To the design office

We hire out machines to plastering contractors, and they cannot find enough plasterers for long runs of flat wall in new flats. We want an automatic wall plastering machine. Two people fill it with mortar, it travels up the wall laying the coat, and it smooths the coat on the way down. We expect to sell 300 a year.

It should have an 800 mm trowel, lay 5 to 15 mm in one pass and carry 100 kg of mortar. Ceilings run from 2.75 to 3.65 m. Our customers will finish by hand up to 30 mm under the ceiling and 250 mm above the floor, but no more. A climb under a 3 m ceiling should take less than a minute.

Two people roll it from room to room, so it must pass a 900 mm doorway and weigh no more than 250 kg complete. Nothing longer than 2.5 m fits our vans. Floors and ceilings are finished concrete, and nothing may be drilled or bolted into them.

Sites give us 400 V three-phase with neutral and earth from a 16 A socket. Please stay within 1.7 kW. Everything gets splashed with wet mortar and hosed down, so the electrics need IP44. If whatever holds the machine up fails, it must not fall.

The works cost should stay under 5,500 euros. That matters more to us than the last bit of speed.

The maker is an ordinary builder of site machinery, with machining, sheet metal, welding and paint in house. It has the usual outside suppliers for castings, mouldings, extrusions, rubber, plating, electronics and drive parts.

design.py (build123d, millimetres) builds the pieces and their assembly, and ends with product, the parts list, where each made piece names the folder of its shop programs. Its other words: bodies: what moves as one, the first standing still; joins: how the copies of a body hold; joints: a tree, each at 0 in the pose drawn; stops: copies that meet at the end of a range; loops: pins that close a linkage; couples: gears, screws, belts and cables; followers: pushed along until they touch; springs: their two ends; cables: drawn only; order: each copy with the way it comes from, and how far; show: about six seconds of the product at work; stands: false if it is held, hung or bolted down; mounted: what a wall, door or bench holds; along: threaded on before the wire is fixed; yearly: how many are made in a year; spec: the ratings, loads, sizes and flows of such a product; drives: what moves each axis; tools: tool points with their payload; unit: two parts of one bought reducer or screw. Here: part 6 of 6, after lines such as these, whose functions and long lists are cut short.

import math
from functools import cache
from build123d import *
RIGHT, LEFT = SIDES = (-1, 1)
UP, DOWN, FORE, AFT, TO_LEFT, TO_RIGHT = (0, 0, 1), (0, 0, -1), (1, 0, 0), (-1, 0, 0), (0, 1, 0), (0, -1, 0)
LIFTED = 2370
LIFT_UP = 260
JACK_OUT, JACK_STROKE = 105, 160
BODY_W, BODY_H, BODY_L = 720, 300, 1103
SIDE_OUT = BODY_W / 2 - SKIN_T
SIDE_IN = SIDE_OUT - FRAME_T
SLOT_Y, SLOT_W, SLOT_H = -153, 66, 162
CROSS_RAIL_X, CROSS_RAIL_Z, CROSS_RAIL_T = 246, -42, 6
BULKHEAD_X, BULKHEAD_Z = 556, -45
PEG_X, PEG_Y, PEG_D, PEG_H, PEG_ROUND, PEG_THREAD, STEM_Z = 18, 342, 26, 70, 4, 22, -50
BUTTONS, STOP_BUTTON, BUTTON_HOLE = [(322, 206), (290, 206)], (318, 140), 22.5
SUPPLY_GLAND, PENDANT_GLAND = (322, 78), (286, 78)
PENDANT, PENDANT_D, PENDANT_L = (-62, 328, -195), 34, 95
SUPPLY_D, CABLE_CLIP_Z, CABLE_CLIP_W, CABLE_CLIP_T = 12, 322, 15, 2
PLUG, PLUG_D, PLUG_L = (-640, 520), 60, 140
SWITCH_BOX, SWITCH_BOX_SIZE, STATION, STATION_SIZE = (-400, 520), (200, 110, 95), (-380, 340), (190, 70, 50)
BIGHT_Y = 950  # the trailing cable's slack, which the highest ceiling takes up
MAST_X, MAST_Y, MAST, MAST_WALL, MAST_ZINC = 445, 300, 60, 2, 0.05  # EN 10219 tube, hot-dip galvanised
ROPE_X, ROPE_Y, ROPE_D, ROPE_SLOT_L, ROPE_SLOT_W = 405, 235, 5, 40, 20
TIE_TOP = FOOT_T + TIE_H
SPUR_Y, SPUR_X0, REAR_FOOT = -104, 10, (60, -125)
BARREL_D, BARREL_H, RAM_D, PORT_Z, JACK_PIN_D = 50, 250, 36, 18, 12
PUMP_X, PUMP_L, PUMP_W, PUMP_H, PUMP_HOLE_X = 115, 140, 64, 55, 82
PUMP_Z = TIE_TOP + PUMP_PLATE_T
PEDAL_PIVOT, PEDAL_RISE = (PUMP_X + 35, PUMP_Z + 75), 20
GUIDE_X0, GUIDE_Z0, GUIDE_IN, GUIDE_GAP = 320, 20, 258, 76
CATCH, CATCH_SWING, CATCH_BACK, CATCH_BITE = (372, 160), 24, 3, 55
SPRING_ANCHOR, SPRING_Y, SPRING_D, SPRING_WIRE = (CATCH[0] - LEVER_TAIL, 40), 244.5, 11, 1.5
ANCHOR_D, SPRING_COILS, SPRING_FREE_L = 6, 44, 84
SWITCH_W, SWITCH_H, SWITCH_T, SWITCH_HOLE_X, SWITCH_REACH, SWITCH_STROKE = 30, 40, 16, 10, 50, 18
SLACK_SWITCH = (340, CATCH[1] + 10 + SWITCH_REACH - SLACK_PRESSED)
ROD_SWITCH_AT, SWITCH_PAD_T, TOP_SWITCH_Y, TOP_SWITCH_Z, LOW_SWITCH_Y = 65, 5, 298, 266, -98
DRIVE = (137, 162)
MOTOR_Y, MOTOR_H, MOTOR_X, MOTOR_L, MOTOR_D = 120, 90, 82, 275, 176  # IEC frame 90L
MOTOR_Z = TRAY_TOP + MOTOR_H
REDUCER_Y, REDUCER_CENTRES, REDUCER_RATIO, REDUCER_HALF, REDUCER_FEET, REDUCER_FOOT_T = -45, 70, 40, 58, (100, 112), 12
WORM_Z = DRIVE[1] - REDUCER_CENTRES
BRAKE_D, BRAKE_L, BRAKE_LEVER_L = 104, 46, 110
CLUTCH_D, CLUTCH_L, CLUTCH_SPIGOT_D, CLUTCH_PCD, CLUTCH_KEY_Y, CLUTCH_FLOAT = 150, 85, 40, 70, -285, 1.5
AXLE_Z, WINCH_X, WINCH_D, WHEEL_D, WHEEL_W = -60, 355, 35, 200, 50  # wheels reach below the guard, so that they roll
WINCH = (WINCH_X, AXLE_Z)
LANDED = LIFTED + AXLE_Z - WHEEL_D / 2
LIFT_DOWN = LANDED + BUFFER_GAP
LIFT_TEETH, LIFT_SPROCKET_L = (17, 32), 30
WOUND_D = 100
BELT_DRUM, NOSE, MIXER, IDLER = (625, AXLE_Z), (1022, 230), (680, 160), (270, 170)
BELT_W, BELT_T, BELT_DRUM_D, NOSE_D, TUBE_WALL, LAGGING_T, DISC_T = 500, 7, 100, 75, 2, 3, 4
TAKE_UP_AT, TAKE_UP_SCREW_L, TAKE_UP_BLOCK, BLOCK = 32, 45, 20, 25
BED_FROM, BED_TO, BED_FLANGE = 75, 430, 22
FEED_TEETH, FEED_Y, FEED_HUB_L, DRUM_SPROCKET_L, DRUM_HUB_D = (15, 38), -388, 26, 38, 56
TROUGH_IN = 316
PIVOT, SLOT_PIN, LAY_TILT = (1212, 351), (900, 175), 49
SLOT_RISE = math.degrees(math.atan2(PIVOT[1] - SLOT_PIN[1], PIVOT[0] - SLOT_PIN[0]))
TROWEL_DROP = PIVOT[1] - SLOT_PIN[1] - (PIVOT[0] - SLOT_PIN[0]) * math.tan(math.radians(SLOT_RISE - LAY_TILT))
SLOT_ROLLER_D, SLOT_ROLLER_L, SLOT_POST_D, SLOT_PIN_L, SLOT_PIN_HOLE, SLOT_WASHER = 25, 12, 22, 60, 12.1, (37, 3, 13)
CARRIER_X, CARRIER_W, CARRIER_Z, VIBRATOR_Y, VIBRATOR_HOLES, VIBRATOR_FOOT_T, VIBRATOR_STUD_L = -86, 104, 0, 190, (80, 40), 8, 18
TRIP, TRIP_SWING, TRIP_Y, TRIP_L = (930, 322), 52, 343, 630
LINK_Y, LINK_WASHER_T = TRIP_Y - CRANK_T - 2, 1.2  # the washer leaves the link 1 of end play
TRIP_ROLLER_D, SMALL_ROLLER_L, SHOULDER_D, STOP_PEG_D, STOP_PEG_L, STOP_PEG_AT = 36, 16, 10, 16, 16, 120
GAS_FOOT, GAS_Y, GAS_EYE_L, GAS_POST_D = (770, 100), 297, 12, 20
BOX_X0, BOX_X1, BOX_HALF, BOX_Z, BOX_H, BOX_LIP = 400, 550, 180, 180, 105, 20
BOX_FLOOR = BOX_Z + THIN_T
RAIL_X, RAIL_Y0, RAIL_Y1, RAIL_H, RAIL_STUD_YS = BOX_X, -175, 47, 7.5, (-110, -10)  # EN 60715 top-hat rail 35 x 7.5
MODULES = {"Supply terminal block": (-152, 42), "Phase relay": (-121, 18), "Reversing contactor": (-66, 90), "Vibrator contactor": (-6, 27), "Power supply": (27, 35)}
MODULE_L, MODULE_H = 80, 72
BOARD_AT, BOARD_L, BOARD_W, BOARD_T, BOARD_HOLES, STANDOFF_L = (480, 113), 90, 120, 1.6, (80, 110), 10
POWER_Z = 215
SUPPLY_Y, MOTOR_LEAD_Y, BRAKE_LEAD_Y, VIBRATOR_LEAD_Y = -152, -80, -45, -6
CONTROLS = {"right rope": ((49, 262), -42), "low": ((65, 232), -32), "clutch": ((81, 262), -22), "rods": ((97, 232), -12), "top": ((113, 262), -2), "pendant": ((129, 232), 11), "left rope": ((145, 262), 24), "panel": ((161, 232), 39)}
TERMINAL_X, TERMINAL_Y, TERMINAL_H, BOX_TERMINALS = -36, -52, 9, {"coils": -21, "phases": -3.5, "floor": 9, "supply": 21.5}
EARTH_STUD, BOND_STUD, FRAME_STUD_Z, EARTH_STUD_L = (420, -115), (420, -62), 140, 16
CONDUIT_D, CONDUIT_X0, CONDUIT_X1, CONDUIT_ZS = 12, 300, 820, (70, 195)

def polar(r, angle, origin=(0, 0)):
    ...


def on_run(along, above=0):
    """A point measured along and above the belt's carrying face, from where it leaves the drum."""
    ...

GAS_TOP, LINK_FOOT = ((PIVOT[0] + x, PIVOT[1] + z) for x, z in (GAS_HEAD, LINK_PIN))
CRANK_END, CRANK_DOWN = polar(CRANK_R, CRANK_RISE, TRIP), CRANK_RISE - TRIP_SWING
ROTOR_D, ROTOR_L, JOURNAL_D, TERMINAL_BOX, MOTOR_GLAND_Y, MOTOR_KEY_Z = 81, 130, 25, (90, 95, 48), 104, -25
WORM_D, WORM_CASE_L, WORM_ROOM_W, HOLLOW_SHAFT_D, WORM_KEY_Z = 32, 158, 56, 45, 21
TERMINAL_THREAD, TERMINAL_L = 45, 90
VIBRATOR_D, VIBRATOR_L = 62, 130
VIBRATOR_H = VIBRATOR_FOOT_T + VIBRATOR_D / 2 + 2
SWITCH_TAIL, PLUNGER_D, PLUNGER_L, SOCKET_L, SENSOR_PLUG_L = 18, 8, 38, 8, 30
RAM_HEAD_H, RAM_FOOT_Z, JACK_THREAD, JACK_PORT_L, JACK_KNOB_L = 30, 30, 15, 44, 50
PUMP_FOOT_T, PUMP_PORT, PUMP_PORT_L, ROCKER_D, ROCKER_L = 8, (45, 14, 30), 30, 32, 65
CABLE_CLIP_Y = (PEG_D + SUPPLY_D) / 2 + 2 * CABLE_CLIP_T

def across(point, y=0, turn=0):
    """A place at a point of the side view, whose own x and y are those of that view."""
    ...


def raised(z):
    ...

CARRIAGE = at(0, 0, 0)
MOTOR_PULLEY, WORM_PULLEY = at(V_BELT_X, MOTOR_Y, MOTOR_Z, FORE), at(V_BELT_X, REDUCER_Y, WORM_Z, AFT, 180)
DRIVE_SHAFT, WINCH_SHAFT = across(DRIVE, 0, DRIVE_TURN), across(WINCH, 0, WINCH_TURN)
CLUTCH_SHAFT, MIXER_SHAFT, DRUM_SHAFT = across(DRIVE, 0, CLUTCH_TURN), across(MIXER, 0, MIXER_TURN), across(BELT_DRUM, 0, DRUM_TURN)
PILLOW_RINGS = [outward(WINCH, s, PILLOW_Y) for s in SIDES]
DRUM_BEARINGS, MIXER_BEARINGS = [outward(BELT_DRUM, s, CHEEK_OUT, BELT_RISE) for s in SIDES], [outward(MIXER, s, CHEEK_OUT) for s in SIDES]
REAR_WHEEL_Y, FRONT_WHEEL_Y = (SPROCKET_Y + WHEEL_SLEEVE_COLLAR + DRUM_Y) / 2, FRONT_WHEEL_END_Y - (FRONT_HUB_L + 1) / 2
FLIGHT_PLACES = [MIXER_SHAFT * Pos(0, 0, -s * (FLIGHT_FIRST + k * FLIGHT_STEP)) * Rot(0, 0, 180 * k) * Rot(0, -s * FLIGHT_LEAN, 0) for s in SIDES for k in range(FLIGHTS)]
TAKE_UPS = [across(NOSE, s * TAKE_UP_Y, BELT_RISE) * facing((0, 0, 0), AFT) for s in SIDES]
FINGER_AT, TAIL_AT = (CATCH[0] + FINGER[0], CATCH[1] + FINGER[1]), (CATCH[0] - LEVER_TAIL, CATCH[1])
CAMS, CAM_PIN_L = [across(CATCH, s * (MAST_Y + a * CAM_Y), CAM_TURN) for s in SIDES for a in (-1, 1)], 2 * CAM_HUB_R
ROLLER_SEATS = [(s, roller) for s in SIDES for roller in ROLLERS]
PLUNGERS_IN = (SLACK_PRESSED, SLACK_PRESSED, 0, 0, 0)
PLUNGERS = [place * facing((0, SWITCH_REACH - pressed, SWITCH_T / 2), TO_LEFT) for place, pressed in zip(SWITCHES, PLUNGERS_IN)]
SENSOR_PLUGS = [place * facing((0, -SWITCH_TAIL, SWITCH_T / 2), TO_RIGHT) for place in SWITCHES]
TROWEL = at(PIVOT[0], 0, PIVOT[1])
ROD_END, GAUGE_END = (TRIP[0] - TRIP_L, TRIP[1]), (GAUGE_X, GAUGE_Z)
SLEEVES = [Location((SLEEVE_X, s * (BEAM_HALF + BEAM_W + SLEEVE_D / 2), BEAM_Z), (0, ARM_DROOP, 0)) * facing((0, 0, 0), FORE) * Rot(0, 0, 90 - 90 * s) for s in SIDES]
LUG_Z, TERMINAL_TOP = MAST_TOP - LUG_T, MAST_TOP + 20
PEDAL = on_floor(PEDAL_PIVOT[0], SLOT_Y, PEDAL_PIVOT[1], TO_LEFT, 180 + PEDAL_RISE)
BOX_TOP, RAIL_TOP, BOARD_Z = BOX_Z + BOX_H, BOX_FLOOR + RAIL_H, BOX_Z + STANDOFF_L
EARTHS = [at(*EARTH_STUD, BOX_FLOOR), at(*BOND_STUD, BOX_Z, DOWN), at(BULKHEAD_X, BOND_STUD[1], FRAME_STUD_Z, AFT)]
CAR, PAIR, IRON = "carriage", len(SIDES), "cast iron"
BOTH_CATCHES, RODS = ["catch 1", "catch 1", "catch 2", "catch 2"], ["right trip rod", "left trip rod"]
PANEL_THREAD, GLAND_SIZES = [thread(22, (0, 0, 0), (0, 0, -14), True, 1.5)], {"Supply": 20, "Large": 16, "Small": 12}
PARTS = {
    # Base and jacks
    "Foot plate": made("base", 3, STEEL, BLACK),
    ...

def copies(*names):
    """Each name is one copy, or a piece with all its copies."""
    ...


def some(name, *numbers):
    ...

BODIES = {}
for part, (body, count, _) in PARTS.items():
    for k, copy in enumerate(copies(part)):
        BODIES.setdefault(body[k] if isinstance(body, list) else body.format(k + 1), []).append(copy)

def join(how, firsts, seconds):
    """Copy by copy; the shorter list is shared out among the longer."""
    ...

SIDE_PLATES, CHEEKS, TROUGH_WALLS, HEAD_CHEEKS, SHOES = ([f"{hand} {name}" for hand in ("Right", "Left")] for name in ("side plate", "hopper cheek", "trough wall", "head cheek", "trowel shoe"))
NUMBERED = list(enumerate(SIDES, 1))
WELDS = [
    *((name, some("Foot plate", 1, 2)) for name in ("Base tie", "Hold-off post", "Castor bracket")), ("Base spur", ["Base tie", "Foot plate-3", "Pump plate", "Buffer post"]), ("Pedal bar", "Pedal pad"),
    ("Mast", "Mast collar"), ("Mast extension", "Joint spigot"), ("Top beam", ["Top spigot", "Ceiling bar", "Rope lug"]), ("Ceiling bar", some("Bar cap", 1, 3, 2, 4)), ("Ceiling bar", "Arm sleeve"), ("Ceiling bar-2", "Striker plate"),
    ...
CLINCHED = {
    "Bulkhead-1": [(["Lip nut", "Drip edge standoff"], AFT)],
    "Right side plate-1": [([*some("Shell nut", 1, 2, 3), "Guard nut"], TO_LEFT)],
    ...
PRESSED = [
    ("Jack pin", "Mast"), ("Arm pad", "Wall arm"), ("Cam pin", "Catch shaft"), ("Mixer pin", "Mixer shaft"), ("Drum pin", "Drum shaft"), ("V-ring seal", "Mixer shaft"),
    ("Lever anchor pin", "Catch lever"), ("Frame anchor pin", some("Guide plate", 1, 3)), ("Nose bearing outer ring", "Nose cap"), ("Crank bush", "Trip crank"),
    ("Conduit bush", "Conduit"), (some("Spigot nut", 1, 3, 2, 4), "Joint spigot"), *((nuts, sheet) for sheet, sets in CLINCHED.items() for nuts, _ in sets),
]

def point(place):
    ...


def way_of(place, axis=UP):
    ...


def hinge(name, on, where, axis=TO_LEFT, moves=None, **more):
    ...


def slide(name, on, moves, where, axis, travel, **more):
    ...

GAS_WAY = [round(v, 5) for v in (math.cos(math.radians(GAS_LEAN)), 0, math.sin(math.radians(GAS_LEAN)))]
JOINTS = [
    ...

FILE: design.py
    # A hand raises them once the carriage is low, and the gas springs, past their centre, keep them up. The ceiling bars press them down, and so lift the trowel's nose to the ceiling
    hinge("trip rods", CAR, across(TRIP, -TRIP_Y), moves=RODS[0], range=[0, TRIP_SWING], after={"lift": -600}, holds_by=["Gas spring rod-1", "Gas spring cylinder-1"]),
    hinge(RODS[1], CAR, across(TRIP, TRIP_Y)),
    *(hinge(f"link {k}", RODS[k - 1], across(CRANK_END, s * LINK_Y)) for k, s in NUMBERED),
    slide("trowel lift", CAR, "slide", TROWEL, UP, [-round(TROWEL_DROP, 1), 0]),
    hinge("trowel tilt", "slide", TROWEL, moves="trowel"),
    *(hinge(f"slot roller {k}", CAR, across(SLOT_PIN, s * (TROUGH_IN - SLOT_ROLLER_L / 2))) for k, s in NUMBERED),
    *(hinge(f"guide roller {k + 1}", CAR, across(roller, s * MAST_Y)) for k, (s, roller) in enumerate(ROLLER_SEATS)),
    # The taut rope holds each off against its spring; once the cams touch, the fall wedges them on, as far as CATCH_BITE
    *(hinge(f"catch {k}", CAR, across(CATCH, s * MAST_Y), TO_RIGHT, range=[-CATCH_BACK, CATCH_SWING], holds_by="load") for k, s in NUMBERED),
    *(hinge(f"catch roller {k}", f"catch {k}", across(FINGER_AT, s * ROPE_Y)) for k, s in NUMBERED),
    # The wheels idle on the winch and drum shafts, which turn inside them
    *(hinge(f"rear wheel {k}", CAR, across(WINCH, s * REAR_WHEEL_Y)) for k, s in NUMBERED),
    *(hinge(f"front wheel {k}", CAR, across(BELT_DRUM, s * FRONT_WHEEL_Y)) for k, s in NUMBERED),
    *(hinge(f"trip roller {k}", RODS[k - 1], across(ROD_END, s * BODY_W / 2)) for k, s in NUMBERED),
    *(hinge(f"gauge roller {k}", CAR, across(GAUGE_END, s * (SIDE_OUT + SMALL_ROLLER_L / 2))) for k, s in NUMBERED),
    *(slide(f"plunger {k}", CAR, f"plunger {k}", place, way_of(place), [pressed - SWITCH_STROKE, pressed]) for k, (place, pressed) in enumerate(zip(PLUNGERS, PLUNGERS_IN), 1)),
    *(hinge(f"gas rod {k}", CAR, across(GAS_FOOT, s * (GAS_Y - GAS_EYE_L / 2))) for k, s in NUMBERED),
    *(slide(f"gas spring {k}", f"gas rod {k}", f"gas cylinder {k}", across(GAS_TOP, s * (GAS_Y - GAS_EYE_L / 2)), GAS_WAY, [-79, 0]) for k, s in NUMBERED),  # the part of the stroke that the linkage uses
]


# ---------------------------------------------------------------- order of assembly


def put(names, way=None, travel=None, path=None):
    step = {"put": copies(*([names] if isinstance(names, str) else names))}
    if path:
        return {**step, "path": [list(move) for move in path]}
    return {**step, "from": list(way), "travel": travel} if way else step


def sides(name, travel, hand=1):
    """The right half of a piece's copies from the right and the rest from the left; with hand -1, from the middle."""
    names = copies(*([name] if isinstance(name, str) else name))
    half = len(names) // 2
    return [put(names[:half], (0, -hand, 0), travel), put(names[half:], (0, hand, 0), travel)]


def pairs(fixed, moving):
    return [copy for pair in zip(copies(fixed), copies(moving)) for copy in pair]


def group(name, *steps):
    return {"group": name, "steps": list(steps)}


def clinched(*sheets):
    """Each sheet with its nuts and studs, as a group."""
    return [group(f"{sheet} with nuts", put(sheet), *(put(nuts, way, 20) for nuts, way in CLINCHED[sheet])) for sheet in copies(*sheets)]


def with_nuts(*sheets):
    return [f"@{sheet} with nuts" for sheet in copies(*sheets)]


def wound(name):
    """Only the ropes are wound. Chains and feed belt are led round and closed, and the V-belt is looped on with the motor slid in"""
    return {"put": copies(name), "in_place": "wound"}


def set_screws(name, hubs):
    return [put(copy, way_of(hub, FORE), 12) for copy, hub in zip(copies(*([name] if isinstance(name, str) else name)), hubs)]


def earth_nuts(k):
    return [put(copy, way_of(EARTHS[k - 1]), 25) for copy in (f"Earth washer-{k}", *some("Earth nut", 2 * k - 1, 2 * k))]


FAR, LIMITS = 800, pairs("Limit switch", "Switch plunger")
ORDER = [
    # Base and jacks
    put("Foot plate"), put("Base tie", UP, 50), put("Base spur", UP, 50), put(["Pump plate", "Buffer post", "Hold-off post", "Castor bracket"], UP, 50), put("Buffer", UP, 30),
    put(["Castor housing", "Castor fork", "Castor wheel"], DOWN, 40), put("Castor nut", UP, 30),
    group("pedal", put("Pedal bar"), put("Pedal pad", way_of(PEDAL, TO_LEFT), 20)),
    put(["Foot pump", "Pump rocker"], UP, 100), put("Pump screw", UP, 30), put("@pedal", way_of(PEDAL, FORE), 80), put("Pedal set screw", way_of(PEDAL, TO_LEFT), 12),
    put(["Jack barrel", "Jack ram"], UP, 60), put("Jack screw", DOWN, 30),
    group(
        "carriage",
        # The frame, welded in a jig
        *clinched("Bulkhead", "Left sill", "Right sill", "Top angle", *CHEEKS, *SIDE_PLATES),
        put(with_nuts("Bulkhead")), put(["Box bracket", "Frame earth stud"], AFT, 150), put("Bearer", AFT, 50), put("Cross rail", AFT, 50), put("Switch pad-2", AFT, 30), put("Guide plate", UP, 300), put("Guide end", UP, 300),
        put("Tray rib", AFT, 50), put("Tray rail", TO_LEFT, 50), put("Drive tray", UP, 300), put("Spine", AFT, 300), put("Belt guard", AFT, 60), put(with_nuts("Left sill"), AFT, 50),
        put(with_nuts(CHEEKS[0]), FORE, 400), put("Slider bed", TO_LEFT, 300), put(with_nuts(CHEEKS[1]), TO_LEFT, 200), *sides(some("Bearing stud", 1, 2, 5, 6, 3, 4, 7, 8), 120), *sides("Take-up block", 120),
        put("Hopper corner", UP, 150), put("Nose shelf", UP, 60), *sides(TROUGH_WALLS, 60), *sides("Gas spring post", 80), *sides("Slot post", 50), *sides("Strut", 40), *sides("Stop peg", 40), put(["Conduit", "Switch pad-1"], TO_LEFT, 30),
        *sides(with_nuts(*SIDE_PLATES), 50), put(with_nuts("Top angle", "Right sill"), AFT, 50), *sides("Head stud", 30), put("Front tie", DOWN, 50), put("Gauge block", DOWN, 50),
        put(some("Conduit bush", 1, 3), AFT, 20), put(some("Conduit bush", 2, 4), FORE, 20),
        # Catches, guide rollers and switches
        *(group(f"catch lever {k}", put(f"Catch shaft-{k}"), put(f"Catch lever-{k}", (0, -s, 0), 20), put(f"Lever anchor pin-{k}", (0, -s, 0), 30), put(f"Catch roller-{k}", (0, -s, 0), 20), put(f"Catch roller screw-{k}", (0, -s, 0), 50), put(f"Catch roller nut-{k}", (0, s, 0), 15)) for k, s in NUMBERED),
        *sides("Frame anchor pin", 30, -1), put("Catch cam", UP, 180), *sides(["@catch lever 1", "@catch lever 2"], 120, -1), put("Cam pin", way_of(CAMS[0], TO_LEFT), 170), put("Catch clip", UP, 160), *sides("Catch spring", 30, -1),
        *(group(f"guide roller {k}", put(f"Guide roller-{k}"), put(f"Roller sleeve-{k}", TO_LEFT, 90)) for k in range(1, 9)),
        *(put([f"{name}{k}" for k in numbers], way, 120) for name in ("@guide roller ", "Roller nut-") for numbers, way in (((1, 2, 5, 6), DOWN), ((3, 4, 7, 8), UP))),
        *(put(copy, path=[(0, -s * inward_by, 0), (0, 0, 2 * (z - BODY_H / 2))]) for name, inward_by in (("Roller washer", 20), ("Roller bolt", 110)) for copy, (s, (x, z)) in zip(copies(name), ROLLER_SEATS)),
        *sides(LIMITS[:4], 30, -1), put(LIMITS[4:6], path=[(0, -12, 0), (0, 0, 200)]), put(LIMITS[6:8], UP, 80), put(LIMITS[8:], DOWN, 80),
        *sides(some("Switch screw", 1, 2, 3, 4), 30, -1), put(some("Switch screw", 5, 6), path=[(0, -45, 0), (0, 0, -300)]), put(some("Switch screw", 7, 8), path=[(-30, 0, 0), (0, 0, 60)]), put(some("Switch screw", 9, 10), path=[(-30, 0, 0), (0, 0, -60)]),
        *(put(f"Sensor plug-{k}", way_of(SENSOR_PLUGS[k - 1]), 15) for k in (1, 2, 4, 5)), put("Sensor plug-3", path=[way_of(SENSOR_PLUGS[2], (0, 0, 15)), (0, -50, 0), (-35, 0, 0), (0, 0, -280)]),
        # Hopper
        put("Rear lip", FORE, 30), put("Lip clamp", FORE, 30), put("Lip screw", FORE, 30),
        *(put(f"{name}-{k}", path=[(0, -s * 30, 0), (0, 0, 350)]) for name in ("Side skirt", "Skirt clamp") for k, s in NUMBERED), *sides("Skirt screw", 30, -1),
        group("screw", put("Mixer tube"), *(put(copy, way_of(place, TO_LEFT), 40) for copy, place in zip(copies("Mixer flight"), FLIGHT_PLACES))),
        *(put([f"Mixer bearing-{k}", f"Mixer bearing ring-{k}"], path=[(0, s * 35, 0), (0, 0, -75), (70, 0, -250)]) for k, s in NUMBERED),
        *sides(some("Bearing washer", 1, 2, 3, 4), 25), *sides(some("Bearing nut", 1, 2, 3, 4), 25),
        put("@screw", UP, 250), put("V-ring seal", UP, 200), put("Mixer shaft", TO_RIGHT, 720), put("Mixer pin", way_of(MIXER_SHAFT, TO_LEFT), 40),
        *set_screws(some("Mixer set screw", 1, 2), MIXER_BEARINGS),
        group("drum", put("Drum core"), *sides("Drum disc", 30), put("Drum tube", TO_LEFT, 520), put("Drum lagging", TO_LEFT, 520)),
        *(put([f"Drum bearing-{k}", f"Drum bearing ring-{k}"], path=[(0, s * 35, 0), (0, 0, -200)]) for k, s in NUMBERED), *sides(some("Bearing washer", 5, 6, 7, 8), 25), *sides(some("Bearing nut", 5, 6, 7, 8), 25),
        put("@drum", DOWN, 160), put(pairs("Front wheel", "Front tyre"), DOWN, 200), put("Drum shaft", TO_RIGHT, FAR), put("Drum pin", way_of(DRUM_SHAFT, TO_LEFT), 80),
        *set_screws(some("Drum set screw", 1, 2), DRUM_BEARINGS),
        group("nose roller", put("Nose tube"), *sides("Nose cap", 30), put("Nose axle", TO_LEFT, 620), put("Nose sleeve", TO_LEFT, 620), *sides(pairs("Nose bearing outer ring", "Nose bearing inner ring"), 30), *sides("Nose washer", 20)),
        put("@nose roller", FORE, 250), *(put(f"{name}-{k}", path=[(0, s * 42, 0), (0, 0, -200)]) for name in ("Nose spacer", "Nose screw") for k, s in NUMBERED),
        *(put(f"{name}-{k}", path=[way_of(TAKE_UPS[0], (0, 0, TAKE_UP_SCREW_L + 1)), (0, s * 20, 0), (0, 0, -200)]) for name in ("Take-up nut", "Take-up screw") for k, s in NUMBERED), wound("Feed belt"),
        # Lift drive
        group("motor", put(["Motor stator", "Motor rotor"]), put("Motor key", UP, 15), put("Motor pulley", AFT, 50), *set_screws("Pulley set screw-1", [MOTOR_PULLEY])),
        group(
            "reducer",
            put(["Reducer case", "Reducer worm", "Reducer wheel"]), put("Worm key", UP, 15), put("Worm pulley", AFT, 50), *set_screws("Pulley set screw-2", [WORM_PULLEY]),
            group("drive shaft", put("Drive shaft"), put(["Drive key", "Reducer key"], way_of(DRIVE_SHAFT, TO_LEFT), 15), put("Drive sprocket", TO_LEFT, 180), *set_screws("Drive set screw-1", [DRIVE_SHAFT])),
            put("@drive shaft", TO_RIGHT, 140), put("End washer-1", TO_LEFT, 15), put("End screw-1", TO_LEFT, 30),
        ),
        put(["Clutch housing", "Clutch rotor", "Clutch armature"], path=[(0, 45, 0), (0, 0, 250)]),
        put("@reducer", path=[(0, 50, 0), (0, 0, 10), (25, 0, 0), (0, 0, 300)]), put("Reducer bolt", DOWN, 40), put("Reducer nut", UP, 15), *set_screws("Drive set screw-2", [DRIVE_SHAFT]),
        put("Clutch washer", TO_RIGHT, 20), put("Clutch screw", TO_RIGHT, 30),
        put("@motor", path=[(10, 0, 0), (0, 0, 300)]), put("Motor washer", DOWN, 20), put("Motor bolt", DOWN, 40), put("Motor nut", UP, 14), wound("V-belt"),
        group(
            "winch",
            put("Winch shaft"), *sides(pairs("Pillow block", "Pillow ring"), 200), put("Winch key-3", path=[way_of(WINCH_SHAFT, (0, 6, 0)), (0, -150, 0)]),
            put("Winch sprocket", TO_RIGHT, 160), put("Winch spacer", TO_LEFT, 160), *sides("Wheel sleeve", 130), *sides(pairs("Rear wheel", "Rear tyre"), 110),
            put(some("Winch key", 1, 2), way_of(WINCH_SHAFT, TO_LEFT), 15), *sides("Rope drum", 50), *sides(some("End washer", 2, 3), 15), *sides(some("End screw", 2, 3), 30),
            *set_screws("Winch set screw", [*PILLOW_RINGS, WINCH_SHAFT]), wound("Wound rope"), *sides("Rope set screw", 15),
        ),
        put("@winch", DOWN, 250), put("Pillow washer", DOWN, 20), put("Pillow bolt", DOWN, 45), wound("Lift chain"),
        # Feed chain
        put("End washer-4", TO_LEFT, 15), put("End screw-4", TO_LEFT, 30),
        *(put(copy, way_of(shaft, TO_LEFT), 15) for copy, shaft in zip(copies("Feed key", "Drum key"), (CLUTCH_SHAFT, MIXER_SHAFT, DRUM_SHAFT))),
        put(["Feed sprocket", "Drum sprocket", "Idler stud"], TO_RIGHT, 50), *set_screws(["Clutch set screw", "Mixer set screw-3", "Drum set screw-3"], (CLUTCH_SHAFT, MIXER_SHAFT, DRUM_SHAFT)),
        put("Idler washer", TO_LEFT, 15), put("Idler screw", TO_LEFT, 30), put("Idler sprocket", TO_RIGHT, 40), put("Idler clip", UP, 30), wound("Feed chain"),
        # Control box and covers
        group(
            "control box",
            *clinched("Control box", "Box end"), put(with_nuts("Control box")), *sides(with_nuts("Box end"), 20), *earth_nuts(1), *earth_nuts(2), put("DIN rail", UP, 110), put("Rail nut", UP, 110),
            put([f"{size} gland seal" for size in GLAND_SIZES], AFT, 10), put(["Supply gland-2", "Large gland", *copies("Small gland")[1:]], AFT, 20), put(["Supply gland nut-2", "Large gland nut", *copies("Small gland nut")[1:]], FORE, 12), put("Control board", UP, 110), put("Board screw", UP, 110),
        ),
        *earth_nuts(3), put("@control box", UP, 150), put("Box nut", path=[(0, 0, -60), (0, 115, 0), (0, 0, -300)]), put(list(MODULES), UP, 130), put("Lid gasket", UP, 30), put("Box lid", UP, 30), put("Lid screw", UP, 30),
        group(
            "shell",
            put("Rear shell"), put(["Push button", "Emergency stop button", "Supply gland-1", "Small gland-1"], AFT, 60), put(["Button ring nut", "Supply gland nut-1", "Small gland nut-1"], FORE, 60),
        ),
        put("@shell", AFT, 420), *sides(some("Shell screw", 1, 2, 3, 4, 5, 6), 20), put(copies("Shell screw")[6:], AFT, 20), put("Pendant switch", AFT, 50),
        put("Deck gasket", FORE, 20), *clinched("Deck"), put(with_nuts("Deck"), UP, 60), put("Deck hatch", UP, 60), put(["Deck screw", "Hatch screw", "Rod buffer"], UP, 20), put("Drip edge screw", FORE, 20),
        put("Mast wiper", UP, 30), put("Wiper retainer", UP, 30), put("Wiper screw", UP, 30),
        put("Peg stem", UP, 400), put("Corner peg", UP, 40), put("Peg nut", DOWN, 60), put("Cable clip", UP, 70),
        group("guard", put("Guard face"), put(["Guard rim", "Guard spacer"], TO_LEFT, 50)), put("@guard", TO_RIGHT, 60), put(["Guard screw", "Guard plug"], TO_RIGHT, 60),
        # Head, trowel and trip rods
        group(
            "trowel",
            put("Trowel plate"), put(["Vibrator carrier", "Scraper stud"], DOWN, 40), *sides("Trowel rib", 30), *sides("Pivot pin", 50), *sides("Gas spring boss", 30), put("Vibrator stud", DOWN, 30),
            put(["Scraper", "Vibrator"], DOWN, 30), put("Scraper clamp", DOWN, 30), put(["Scraper nut", "Vibrator nut"], DOWN, 30),
            group("smoother", put("Smoothing plate"), put("Smoothing knife", DOWN, 20), put("Knife screw", DOWN, 20), put("Knife nut", UP, 30)),
            *sides(SHOES, 50), put("@smoother", path=[(3, 0, 0), (0, 0, -60)]), put("Shoe screw", DOWN, 20),
        ),
        put("@trowel", FORE, 400),
        *(group(f"head cheek {k}", put(HEAD_CHEEKS[k - 1]), put(f"Slide rail-{k}", (0, -s, 0), 20), put(some("Slide rail screw", 3 * k - 2, 3 * k - 1, 3 * k), (0, s, 0), 20)) for k, s in NUMBERED),
        *sides(["@head cheek 1", "@head cheek 2"], 40), *sides("Head nut", 20), *sides("Lower head screw", 30),
        *(put(f"{name}-{k}", path=[(0, -s * 15, 0), (0, 0, -120)]) for name in ("Slot roller", "Slot roller washer") for k, s in NUMBERED), *sides("Slot pin washer", 20), *sides("Slot pin", 90), *sides("Slot pin nut", 20, -1),
        *sides(pairs("Gas spring rod", "Gas spring cylinder"), 18, -1), put("Gas spring clip", DOWN, 30), *sides("Gas spring pin", 30, -1),
        *(group(f"link {k}", put(f"Trowel link-{k}"), put(f"Link boss-{k}", (0, -s, 0), 20)) for k, s in NUMBERED),
        *(
            group(
                f"trip rod {k}",
                put(f"Trip crank-{k}"), put(f"Trip rod-{k}", AFT, 60), put(f"Rod tip-{k}", AFT, 50), *(put(f"{name}-{k}", (0, s, 0), 40) for name in ("Crank bush", "Trip roller", "Roller screw")),
                *(put(name, (0, -s, 0), 30) for name in (f"Link washer-{k}", f"@link {k}", f"Upper link pin-{k}")),
            )
            for k, s in NUMBERED
        ),
        put(["@trip rod 1", "@trip rod 2"], UP, 200), put("Crank spacer", UP, 80), *sides("Crank pin", 70, -1), *sides("Crank nut", 25), *sides("Lower link pin", 40, -1),
        *(
            group(f"gauge arm {k}", put(f"Gauge rod-{k}"), put(f"Gauge nut-{k + 2}", AFT, 120), put(f"Gauge nut-{k + 4}", FORE, 60), put(f"Gauge tip-{k}", FORE, 40), put(f"Gauge roller-{k}", (0, s, 0), 20), put(f"Roller screw-{k + 2}", (0, s, 0), 40))
            for k, s in NUMBERED
        ),
        put(["@gauge arm 1", "@gauge arm 2"], FORE, 420), put(some("Gauge nut", 1, 2), AFT, 60),
    ),
    # On site the carriage stands on its wheels over the base, and travels with it; only masts and top frame come off. Here it is put at its drawn height
    put("@carriage", UP, 300),
    *(group(f"mast {k}", put(f"Mast-{k}"), put(f"Mast collar-{k}", DOWN, 20), put(f"Jack pin-{k}", (0, s, 0), 70)) for k, s in NUMBERED), put(["@mast 1", "@mast 2"], UP, LIFTED + BODY_H),
    *(group(f"extension {k}", put(f"Mast extension-{k}"), put(f"Joint spigot-{k}", DOWN, 100), put(some("Spigot nut", k, k + 2), (0, s, 0), 20)) for k, s in NUMBERED),
    put(["@extension 1", "@extension 2"], UP, 420), *sides(some("Mast screw", 1, 3, 2, 4), 30, -1),
    group(
        "top frame",
        *clinched("Top spigot"), put("Top beam"), put([*with_nuts("Top spigot"), "Rope lug"], DOWN, 30), *sides("Ceiling bar", 30), put("Striker plate", TO_RIGHT, 30), put(some("Bar cap", 1, 2), AFT, 20), put(some("Bar cap", 3, 4), FORE, 20), *sides("Arm sleeve", 30),
        put("Wall arm", way_of(SLEEVES[0]), 150), put("Arm pad", way_of(SLEEVES[0]), 30), *sides("Arm clamp screw", 20),
        group("striker", put("Striker screw"), put("Striker nut-1", UP, 30)), put("@striker", DOWN, 35), put("Striker nut-2", UP, 20),
    ),
    put("@top frame", UP, 80), *sides(some("Mast screw", 5, 6), 30, -1),
    group("rope ends", put("Rope terminal"), put(some("Rope nut", 1, 2), UP, 40)), put("@rope ends", DOWN, 40), put(some("Rope nut", 3, 4), UP, 40),
    put(["Mains plug", "Switch box", "Hand station"], UP, 80),
]


# ---------------------------------------------------------------- cables, ropes and hoses


def lead(d, finish, *stretches):
    """Each stretch is a body and its corners; the cable runs straight between them and bends round each. Heights on base and masts count from the floor."""
    corners = [(body, Vector(x, y, z if body in ("base", "masts") else z + LIFTED)) for body, *points in stretches for x, y, z in points]
    through = []
    for k, ((body, a), (other, b)) in enumerate(zip(corners, corners[1:])):
        way, first, last = (b - a).normalized(), k == 0, k == len(corners) - 2
        bend = min(4 * d, (b - a).length / (1 if first or last else 2))
        ends = [(body, a if first else a + way * bend), (other, b if last else b - way * bend)]
        for on, p in ends[: 2 if (ends[1][1] - ends[0][1]).length > 1 else 1]:
            through.append([on, [round(v, 1) for v in p], [round(v, 3) for v in way]])
    return {"d": d, "finish": finish, "through": through}


SHEATH, EARTH_WIRE = "black rubber", "#7fae2c plastic"
MODULE_X, SHOULDER_Z, TERMINAL_Z = RAIL_X - MODULE_L / 2, RAIL_TOP + 45, BOARD_Z + BOARD_T + TERMINAL_H


def control(name, d, *corners, finish=SHEATH, then=()):
    """From its terminal block, through its gland and on round corners; the first of these lies in line with the gland, at an x."""
    (y, z), along = CONTROLS[name]
    x = BOARD_AT[0] + TERMINAL_X
    return lead(d, finish, (CAR, (x, BOARD_AT[1] + along, TERMINAL_Z), (x, y, z), (corners[0], y, z), *corners[1:]), *then)


def link(first, second, x, high, d=5, finish=SHEATH):
    """A bundle inside the box, from a module's terminals to those of another, or to the board."""
    ends = [(RAIL_X + x, MODULES[name][0], SHOULDER_Z) if name in MODULES else (BOARD_AT[0] + BOX_TERMINALS[name], BOARD_AT[1] + TERMINAL_Y, TERMINAL_Z) for name in (first, second)]
    return lead(d, finish, (CAR, ends[0], (*ends[0][:2], high), (*ends[1][:2], high), ends[1]))


def plug_tail(k, beyond):
    """The last two corners of the cable of a limit switch, in line with its plug."""
    return [point(CARRIAGE.inverse() * SENSOR_PLUGS[k] * raised(SENSOR_PLUG_L + off)) for off in (beyond, 0)]


MOTOR_PLUG = (MOTOR_X + 52 + TERMINAL_BOX[1], MOTOR_Y, MOTOR_Z + MOTOR_GLAND_Y + 4)
SLACK_PLUG_Y, CONDUIT_Y, CLIP_Y, BUTTON_BACK = GUIDE_IN - SWITCH_T / 2, SIDE_IN - CONDUIT_D / 2, PEG_Y + CABLE_CLIP_Y, 45
VIBRATOR_X, VIBRATOR_Z = PIVOT[0] + CARRIER_X, PIVOT[1] + CARRIER_Z - VIBRATOR_H
HOSE_Z, PORT_X, PORT_Y, PUMP_PORT_Z = TIE_TOP + 4.5, PUMP_X + PUMP_PORT[0], SLOT_Y + PUMP_PORT[1], PUMP_Z + PUMP_PORT[2]
SUPPLY_SHEATH, FLOOR_Z = "#d8d2b8 rubber", PLUG_D / 2

# Rails
#   400 V three-phase with neutral and earth, 4 A: plug with phase inverter, cable 5 x 1.5, and on the floor the main switch with its 30 mA and overload breakers
#   From there the trailing cable, PUR 10 x 1, to the terminal block in the box. Three of its cores bring up and down from the hand station, to the board's J13
#   Two more cores go to its key switch, which pays out rope for rigging: while held, it joins 24 V safe at the phase relay to the feed of the coil for down
#   The hand station's stop button drops the main switch by its undervoltage release, which kills all poles ahead of the contactors and closes the brake
#   Earth: the stud in the box; from there to motor, brake and vibrators in their cables, by a strap to the frame, and by bare screw seats to the shell
#   230 V, 0.7 A: one phase and neutral, for the vibrators and the power supply
#   24 V, 1.5 A of 2.5 A: rail power supply, to the board's J1 and its fuse
#   24 V safe, 1.4 A: from 24 V through the panel's stop button and the phase relay's contact, J9, for all coils and the clutch
#   5 V, 15 mA: the board's regulator, for its controller
# Loads and inputs; the controller's program is not part of this design
#   Motor 3.5 A: reversing contactor, cable 4 x 1
#   Brake 0.15 A: its rectifier lies across the motor's leads, and the contactor's auxiliary contacts break its DC side; cable 5 x 0.5
#   Vibrators 2 x 0.2 A: vibrator contactor, cable 3 x 0.75 through the lower conduit, and on from one to the other
#   Contactor coils 0.13 A each: the board's MOSFETs Q2 to Q4, by J10. The coil for up is fed through the top switch, that for down through both slack-rope switches and the low one
#   Clutch 1.05 A: the board's MOSFET Q1, by J8, cable 2 x 0.75
#   Stop, up and down buttons on the panel: J2, cable 4 x 0.5. Pendant: J3, cable 3 x 0.5
#   Rods up, without which the belt stands and no climb starts: J4. Low: J5. Slack ropes: J6 and J7. Top: J12. Cables 2 x 0.5
CABLES = [
    *(lead(ROPE_D, "steel", ("masts", (ROPE_X, s * ROPE_Y, TERMINAL_TOP - TERMINAL_L)), (CAR, (ROPE_X, s * ROPE_Y, BODY_H), (ROPE_X, s * ROPE_Y, 0)), ("winch", (ROPE_X, s * ROPE_Y, AXLE_Z))) for s in SIDES),
    lead(SUPPLY_D, SUPPLY_SHEATH, ("base", (*PLUG, FLOOR_Z), (SWITCH_BOX[0] - SWITCH_BOX_SIZE[0] / 2, SWITCH_BOX[1], FLOOR_Z))),
    lead(
        8, SHEATH,
        ("base", (STATION[0] - STATION_SIZE[0] / 2, STATION[1], FLOOR_Z), (-530, STATION[1], FLOOR_Z), (-610, 320, 4), (-900, 320, 4), (-900, 410, 4), (-530, 400, 4), (-450, 400, FLOOR_Z), (-450, SWITCH_BOX[1] - SWITCH_BOX_SIZE[1] / 2, FLOOR_Z)),
    ),
    # The trailing cable hangs in the clip on the left peg, clear of the deck, and goes round the peg to its gland
    lead(
        SUPPLY_D, SUPPLY_SHEATH, ("base", (SWITCH_BOX[0] + SWITCH_BOX_SIZE[0] / 2, SWITCH_BOX[1], FLOOR_Z), (-240, SWITCH_BOX[1], FLOOR_Z), (-240, BIGHT_Y, SUPPLY_D / 2), (-45, BIGHT_Y, SUPPLY_D / 2), (-45, CLIP_Y, SUPPLY_D / 2), (-45, CLIP_Y, 400)),
        (
            CAR, (-45, CLIP_Y, CABLE_CLIP_Z), (80, CLIP_Y, CABLE_CLIP_Z), (80, 275, CABLE_CLIP_Z), (-80, 275, CABLE_CLIP_Z), (-80, *SUPPLY_GLAND), (90, *SUPPLY_GLAND),
            (90, SUPPLY_GLAND[0], 278), (90, SUPPLY_Y, 278), (240, SUPPLY_Y, 278), (320, SUPPLY_Y, POWER_Z), (MODULE_X, SUPPLY_Y, POWER_Z),
        ),
    ),
    lead(9, SHEATH, (CAR, (MODULE_X, MOTOR_LEAD_Y, POWER_Z), (335, MOTOR_LEAD_Y, POWER_Z), (280, *MOTOR_PLUG[1:]), MOTOR_PLUG)),
    lead(6, SHEATH, (CAR, (MODULE_X, BRAKE_LEAD_Y, POWER_Z), (352, BRAKE_LEAD_Y, POWER_Z), (320, REDUCER_Y, WORM_Z + 30), (DRIVE[0] + WORM_CASE_L / 2 + BRAKE_L, REDUCER_Y, WORM_Z + 30))),
    lead(
        6, SHEATH,
        (CAR, (MODULE_X, VIBRATOR_LEAD_Y, POWER_Z), (352, VIBRATOR_LEAD_Y, POWER_Z), (330, 40, 284), (255, 290, 284), (245, CONDUIT_Y, 170), (245, CONDUIT_Y, CONDUIT_ZS[0]), (850, CONDUIT_Y, CONDUIT_ZS[0]), (884, 320, 32), (884, 60, 32), (960, 60, 32)),
        ("trowel", (VIBRATOR_X, 60, VIBRATOR_Z - 70), (VIBRATOR_X, 60, VIBRATOR_Z - 14), (VIBRATOR_X, VIBRATOR_Y - VIBRATOR_L / 2, VIBRATOR_Z - 14)),
    ),
    lead(6, SHEATH, ("trowel", *((VIBRATOR_X, s * (VIBRATOR_Y - VIBRATOR_L / 2), VIBRATOR_Z) for s in SIDES))),
    control("clutch", 5, 355, (300, -100, 265), (240, -305, 265), (polar(CLUTCH_D / 2, 45, DRIVE)[0], -305, polar(CLUTCH_D / 2, 45, DRIVE)[1])),
    *(control(f"{hand} rope", 5, 355, (SLACK_SWITCH[0], s * (SLACK_PLUG_Y - 60), 285), *plug_tail(k, 24)) for k, (hand, s) in enumerate(zip(("right", "left"), SIDES))),
    control("low", 5, 345, (295, -112, 232), *((CROSS_RAIL_X - SWITCH_PAD_T - SWITCH_T / 2, -112, z) for z in (170, 95)), *plug_tail(4, 20)),
    control("rods", 5, 335, (265, 280, 215), (262, CONDUIT_Y, CONDUIT_ZS[1]), (CONDUIT_X1 + 15, CONDUIT_Y, CONDUIT_ZS[1]), *plug_tail(2, 20)),
    control("top", 5, 318, (292, 250, 185), *plug_tail(3, 33)),
    control("pendant", 6, 280, (240, 235, 215), (130, PENDANT_GLAND[0], PENDANT_GLAND[1]), (-52, *PENDANT_GLAND), (PENDANT[0], 315, 0), (*PENDANT[:2], -70), finish="white rubber", then=[("pendant", PENDANT)]),
    control("panel", 6, 300, (270, 250, 232), (120, BUTTONS[0][0] - 18, BUTTONS[0][1]), (BUTTON_BACK + 22, *BUTTONS[0]), (BUTTON_BACK, *BUTTONS[0])),
    *(lead(3, SHEATH, (CAR, (BUTTON_BACK, *BUTTONS[0]), (BUTTON_BACK + 16, *BUTTONS[0]), (BUTTON_BACK + 16, *other), (BUTTON_BACK, *other))) for other in (BUTTONS[1], STOP_BUTTON)),
    lead(4, EARTH_WIRE, (CAR, (*BOND_STUD, BOX_FLOOR - EARTH_STUD_L), (*BOND_STUD, FRAME_STUD_Z), (BULKHEAD_X - EARTH_STUD_L, BOND_STUD[1], FRAME_STUD_Z))),
    # Inside the box
    lead(3, EARTH_WIRE, (CAR, (BOX_X0 + 8, SUPPLY_Y, POWER_Z), (EARTH_STUD[0] + 3, SUPPLY_Y, POWER_Z), (*EARTH_STUD, POWER_Z), (*EARTH_STUD, BOX_Z + EARTH_STUD_L))),
    *(link("Supply terminal block", name, x, high) for name, x, high in (("Phase relay", 36, 260), ("Reversing contactor", 36, 266), ("Vibrator contactor", 30, 270), ("Power supply", 30, 277))),
    link("Power supply", "supply", 32, 256, 4), link("Supply terminal block", "floor", -35, 279, 4), link("Phase relay", "phases", -28, 273, 3),
    link("Reversing contactor", "coils", -32, 269, 4), link("Vibrator contactor", "coils", -32, 264, 3),
    *(link("Supply terminal block", name, 25, high, 3) for name, high in (("Phase relay", 256), ("Reversing contactor", 262))),  # from the key switch
    # Oil hoses, DN 4
    lead(9, SHEATH, ("base", (PORT_X + PUMP_PORT_L, PORT_Y, PUMP_PORT_Z), (215, PORT_Y, PUMP_PORT_Z), (285, SPUR_Y - 20, HOSE_Z + 1), (MAST_X, SPUR_Y - 12, HOSE_Z + 1), (MAST_X, -210, PORT_Z), (MAST_X, JACK_PORT_L - MAST_Y, PORT_Z))),
    lead(9, SHEATH, ("base", (PORT_X, PORT_Y + PUMP_PORT_L, PUMP_PORT_Z), (PORT_X, -55, PUMP_PORT_Z), (280, -55, HOSE_Z), (MAST_X, -55, HOSE_Z), (MAST_X, 190, PORT_Z), (MAST_X, MAST_Y - JACK_PORT_L, PORT_Z))),
]

SLIDER = on_run((BED_FROM + BED_TO) / 2, -BELT_T)
FEED_PER_MM = 360 / (math.pi * WOUND_D) * LIFT_TEETH[1] / LIFT_TEETH[0] * FEED_TEETH[0] / FEED_TEETH[1]


def climb(angle):
    """The lift at which the ceiling bars have pressed the rods down to that angle."""
    return round(LIFT_UP - 8 - TRIP_L * math.sin(math.radians(angle)))


product = {
    "name": "Mast-climbing wall plastering machine",
    "yearly": 300,
    "pieces": {name: spec if "bought" in spec else {"folder": name.lower().replace(" ", "_").replace("-", "_"), **spec} for name, (_, _, spec) in PARTS.items()},
    "bodies": BODIES,
    "joins": [
        *(seam for pair in WELDS for seam in join("weld", *pair)),
        *(fit for pair in PRESSED for fit in join("press", *pair)),
        *join("glue", "Drum lagging", "Drum tube"),
        *join("linked", "Wound rope", "Rope drum"),
        *join("snap", list(MODULES), "DIN rail"),
        *join("snap", "Guard plug", "Guard face"),
        *join("clamp", "Cable clip", "Corner peg-2"),
        *join("rests", "Jack pin", "Jack ram"),
    ],
    "joints": JOINTS,
    "stops": [
        {"joint": "lift", "at": -LIFT_DOWN, "between": ["Cross rail-1", "Buffer-1"]},
        {"joint": "lift", "at": LIFT_UP, "between": ["Trip roller-1", "Ceiling bar-1"]},
        {"joint": "trip rods", "at": 0, "between": ["Rod tip-1", "Rod buffer-1"]},
        {"joint": "trip rods", "at": TRIP_SWING, "between": ["Trip crank-1", "Stop peg-1"]},
        {"joint": "pedal", "at": PEDAL_RISE, "between": ["Pump rocker-1", "Foot pump-1"]},
    ],
    "loops": [
        *({"between": ["trowel", f"slot roller {k}"], "type": "slot", "at": point(across(SLOT_PIN, s * (TROUGH_IN - SLOT_ROLLER_L / 2))), "axis": list(TO_LEFT), "along": way_of(across(SLOT_PIN, 0, SLOT_RISE), FORE)} for k, s in NUMBERED),
        *({"between": [f"link {k}", "trowel"], "at": point(across(LINK_FOOT, s * LINK_Y)), "axis": list(TO_LEFT)} for k, s in NUMBERED),
        *({"between": [f"gas cylinder {k}", "trowel"], "at": point(across(GAS_TOP, s * (GAS_Y - GAS_EYE_L / 2))), "axis": list(TO_LEFT)} for k, s in NUMBERED),
    ],
    "couples": [
        # The power runs the other way, from motor to ropes, and these wind in layers of 95 and 105, their last turns in one of 115
        {"follows": "winch", "drive": "lift", "ratio": 360 / (math.pi * WOUND_D), "cable": True},
        {"follows": "drive shaft", "drive": "winch", "between": ["Drive sprocket-1", "Winch sprocket-1"], "belt": "Lift chain-1"},
        {"follows": "worm", "drive": "drive shaft", "ratio": REDUCER_RATIO, "between": ["Reducer worm-1", "Reducer wheel-1"], "unit": True},
        *({"follows": "motor rotor", "drive": "worm", "between": ["Motor pulley-1", "Worm pulley-1"], "belt": copy} for copy in copies("V-belt")),
        {"follows": "clutch output", "drive": "feed belt", "between": ["Feed sprocket-1", "Drum sprocket-1"], "belt": "Feed chain-1"},
        {"follows": "mixer", "drive": "feed belt", "between": ["Feed sprocket-2", "Drum sprocket-1"], "belt": "Feed chain-1"},
        {"follows": "idler", "drive": "feed belt", "between": ["Idler sprocket-1", "Drum sprocket-1"], "belt": "Feed chain-1", "crossed": True},
        {"follows": "nose roller", "drive": "feed belt", "between": ["Nose tube-1", "Drum lagging-1"], "belt": "Feed belt-1"},
    ],
    "followers": [{"joint": f"plunger {k}", "between": [f"Switch plunger-{k}", cam], "toward": 1} for k, cam in enumerate(copies("Catch lever", "Trip crank-2", "Striker screw", "Buffer"), 1)],
    "springs": [{"copy": f"Catch spring-{k}", "from": [CAR, point(across(SPRING_ANCHOR, s * SPRING_Y) * Pos(0, ANCHOR_D / 2))], "to": [f"catch {k}", point(across(TAIL_AT, s * SPRING_Y) * Pos(0, -ANCHOR_D / 2))]} for k, s in NUMBERED],
    "drives": [
        # The slip hub sets the peak: 4.5 N m x 117.6 x 0.66 on a radius of 50. The brake sits behind it and the belts, on the worm
        {"joint": "lift", "by": ["Motor stator-1", "Motor rotor-1"], "rated": 4500, "peak": 7000, "speed": 62, "brake": True},
        # The feed has no motor of its own: the clutch switches it onto the lift's during the climb, and sets its rating
        {"joint": "feed belt", "by": ["Clutch housing-1", "Clutch armature-1"], "rated": 150, "peak": 200, "speed": 53},
        # A foot pumps both jacks, up to the pump's relief valve, and the check valve in each, not a brake, holds them
        {"joint": "mast clamp", "by": ["Jack barrel-1", "Jack ram-1"], "rated": 12000, "peak": 12200, "speed": 6, "brake": True},
    ],
    "tools": [{"on": "Slider bed-1", "at": point(across(SLIDER)), "payload_kg": 100}],  # the mortar in the hopper
    "cables": CABLES,
    "order": ORDER,
    "show": [
        {"move": {"lift": -LANDED}, "seconds": 1.3},
        {"move": {"mast clamp": -JACK_OUT, "lift": JACK_OUT - LANDED}, "seconds": 0.3},
        {"move": {"mast clamp": 0, "lift": -LANDED, "pedal": PEDAL_RISE}, "seconds": 0.4},
        {"move": {"trip rods": TRIP_SWING, "pedal": 0}, "seconds": 0.6},
        {"move": {"lift": climb(TRIP_SWING), "feed belt": round((climb(TRIP_SWING) + LANDED) * FEED_PER_MM)}, "seconds": 2, "steady": True},
        {"move": {"lift": climb(46), "trip rods": 46, "feed belt": round((climb(46) + LANDED) * FEED_PER_MM)}, "seconds": 0.1, "steady": True},
        *({"move": {"lift": climb(angle), "trip rods": angle}, "seconds": 0.25, "steady": True} for angle in (40, 25, 0)),  # the belt stands, and the trowel lays what is on it
        {"move": {"lift": LIFT_UP - 5}, "seconds": 0.3},
        {"move": {"lift": 0}, "seconds": 0.6},
    ],
    # Nothing is bolted down: the jacks wedge these feet and the ceiling bars between floor and ceiling
    "stands": False,
    "mounted": some("Foot plate", 1, 2),
    "spec": {
        "grams": 210000, "volts": 400, "watts": 1700, "ip": 44,
        "work": [{"drive": "mast clamp", "by": "fluid", "out": "mast clamp", "travel": JACK_STROKE, "newtons": 6000, "rated": 12000}],
    },
}
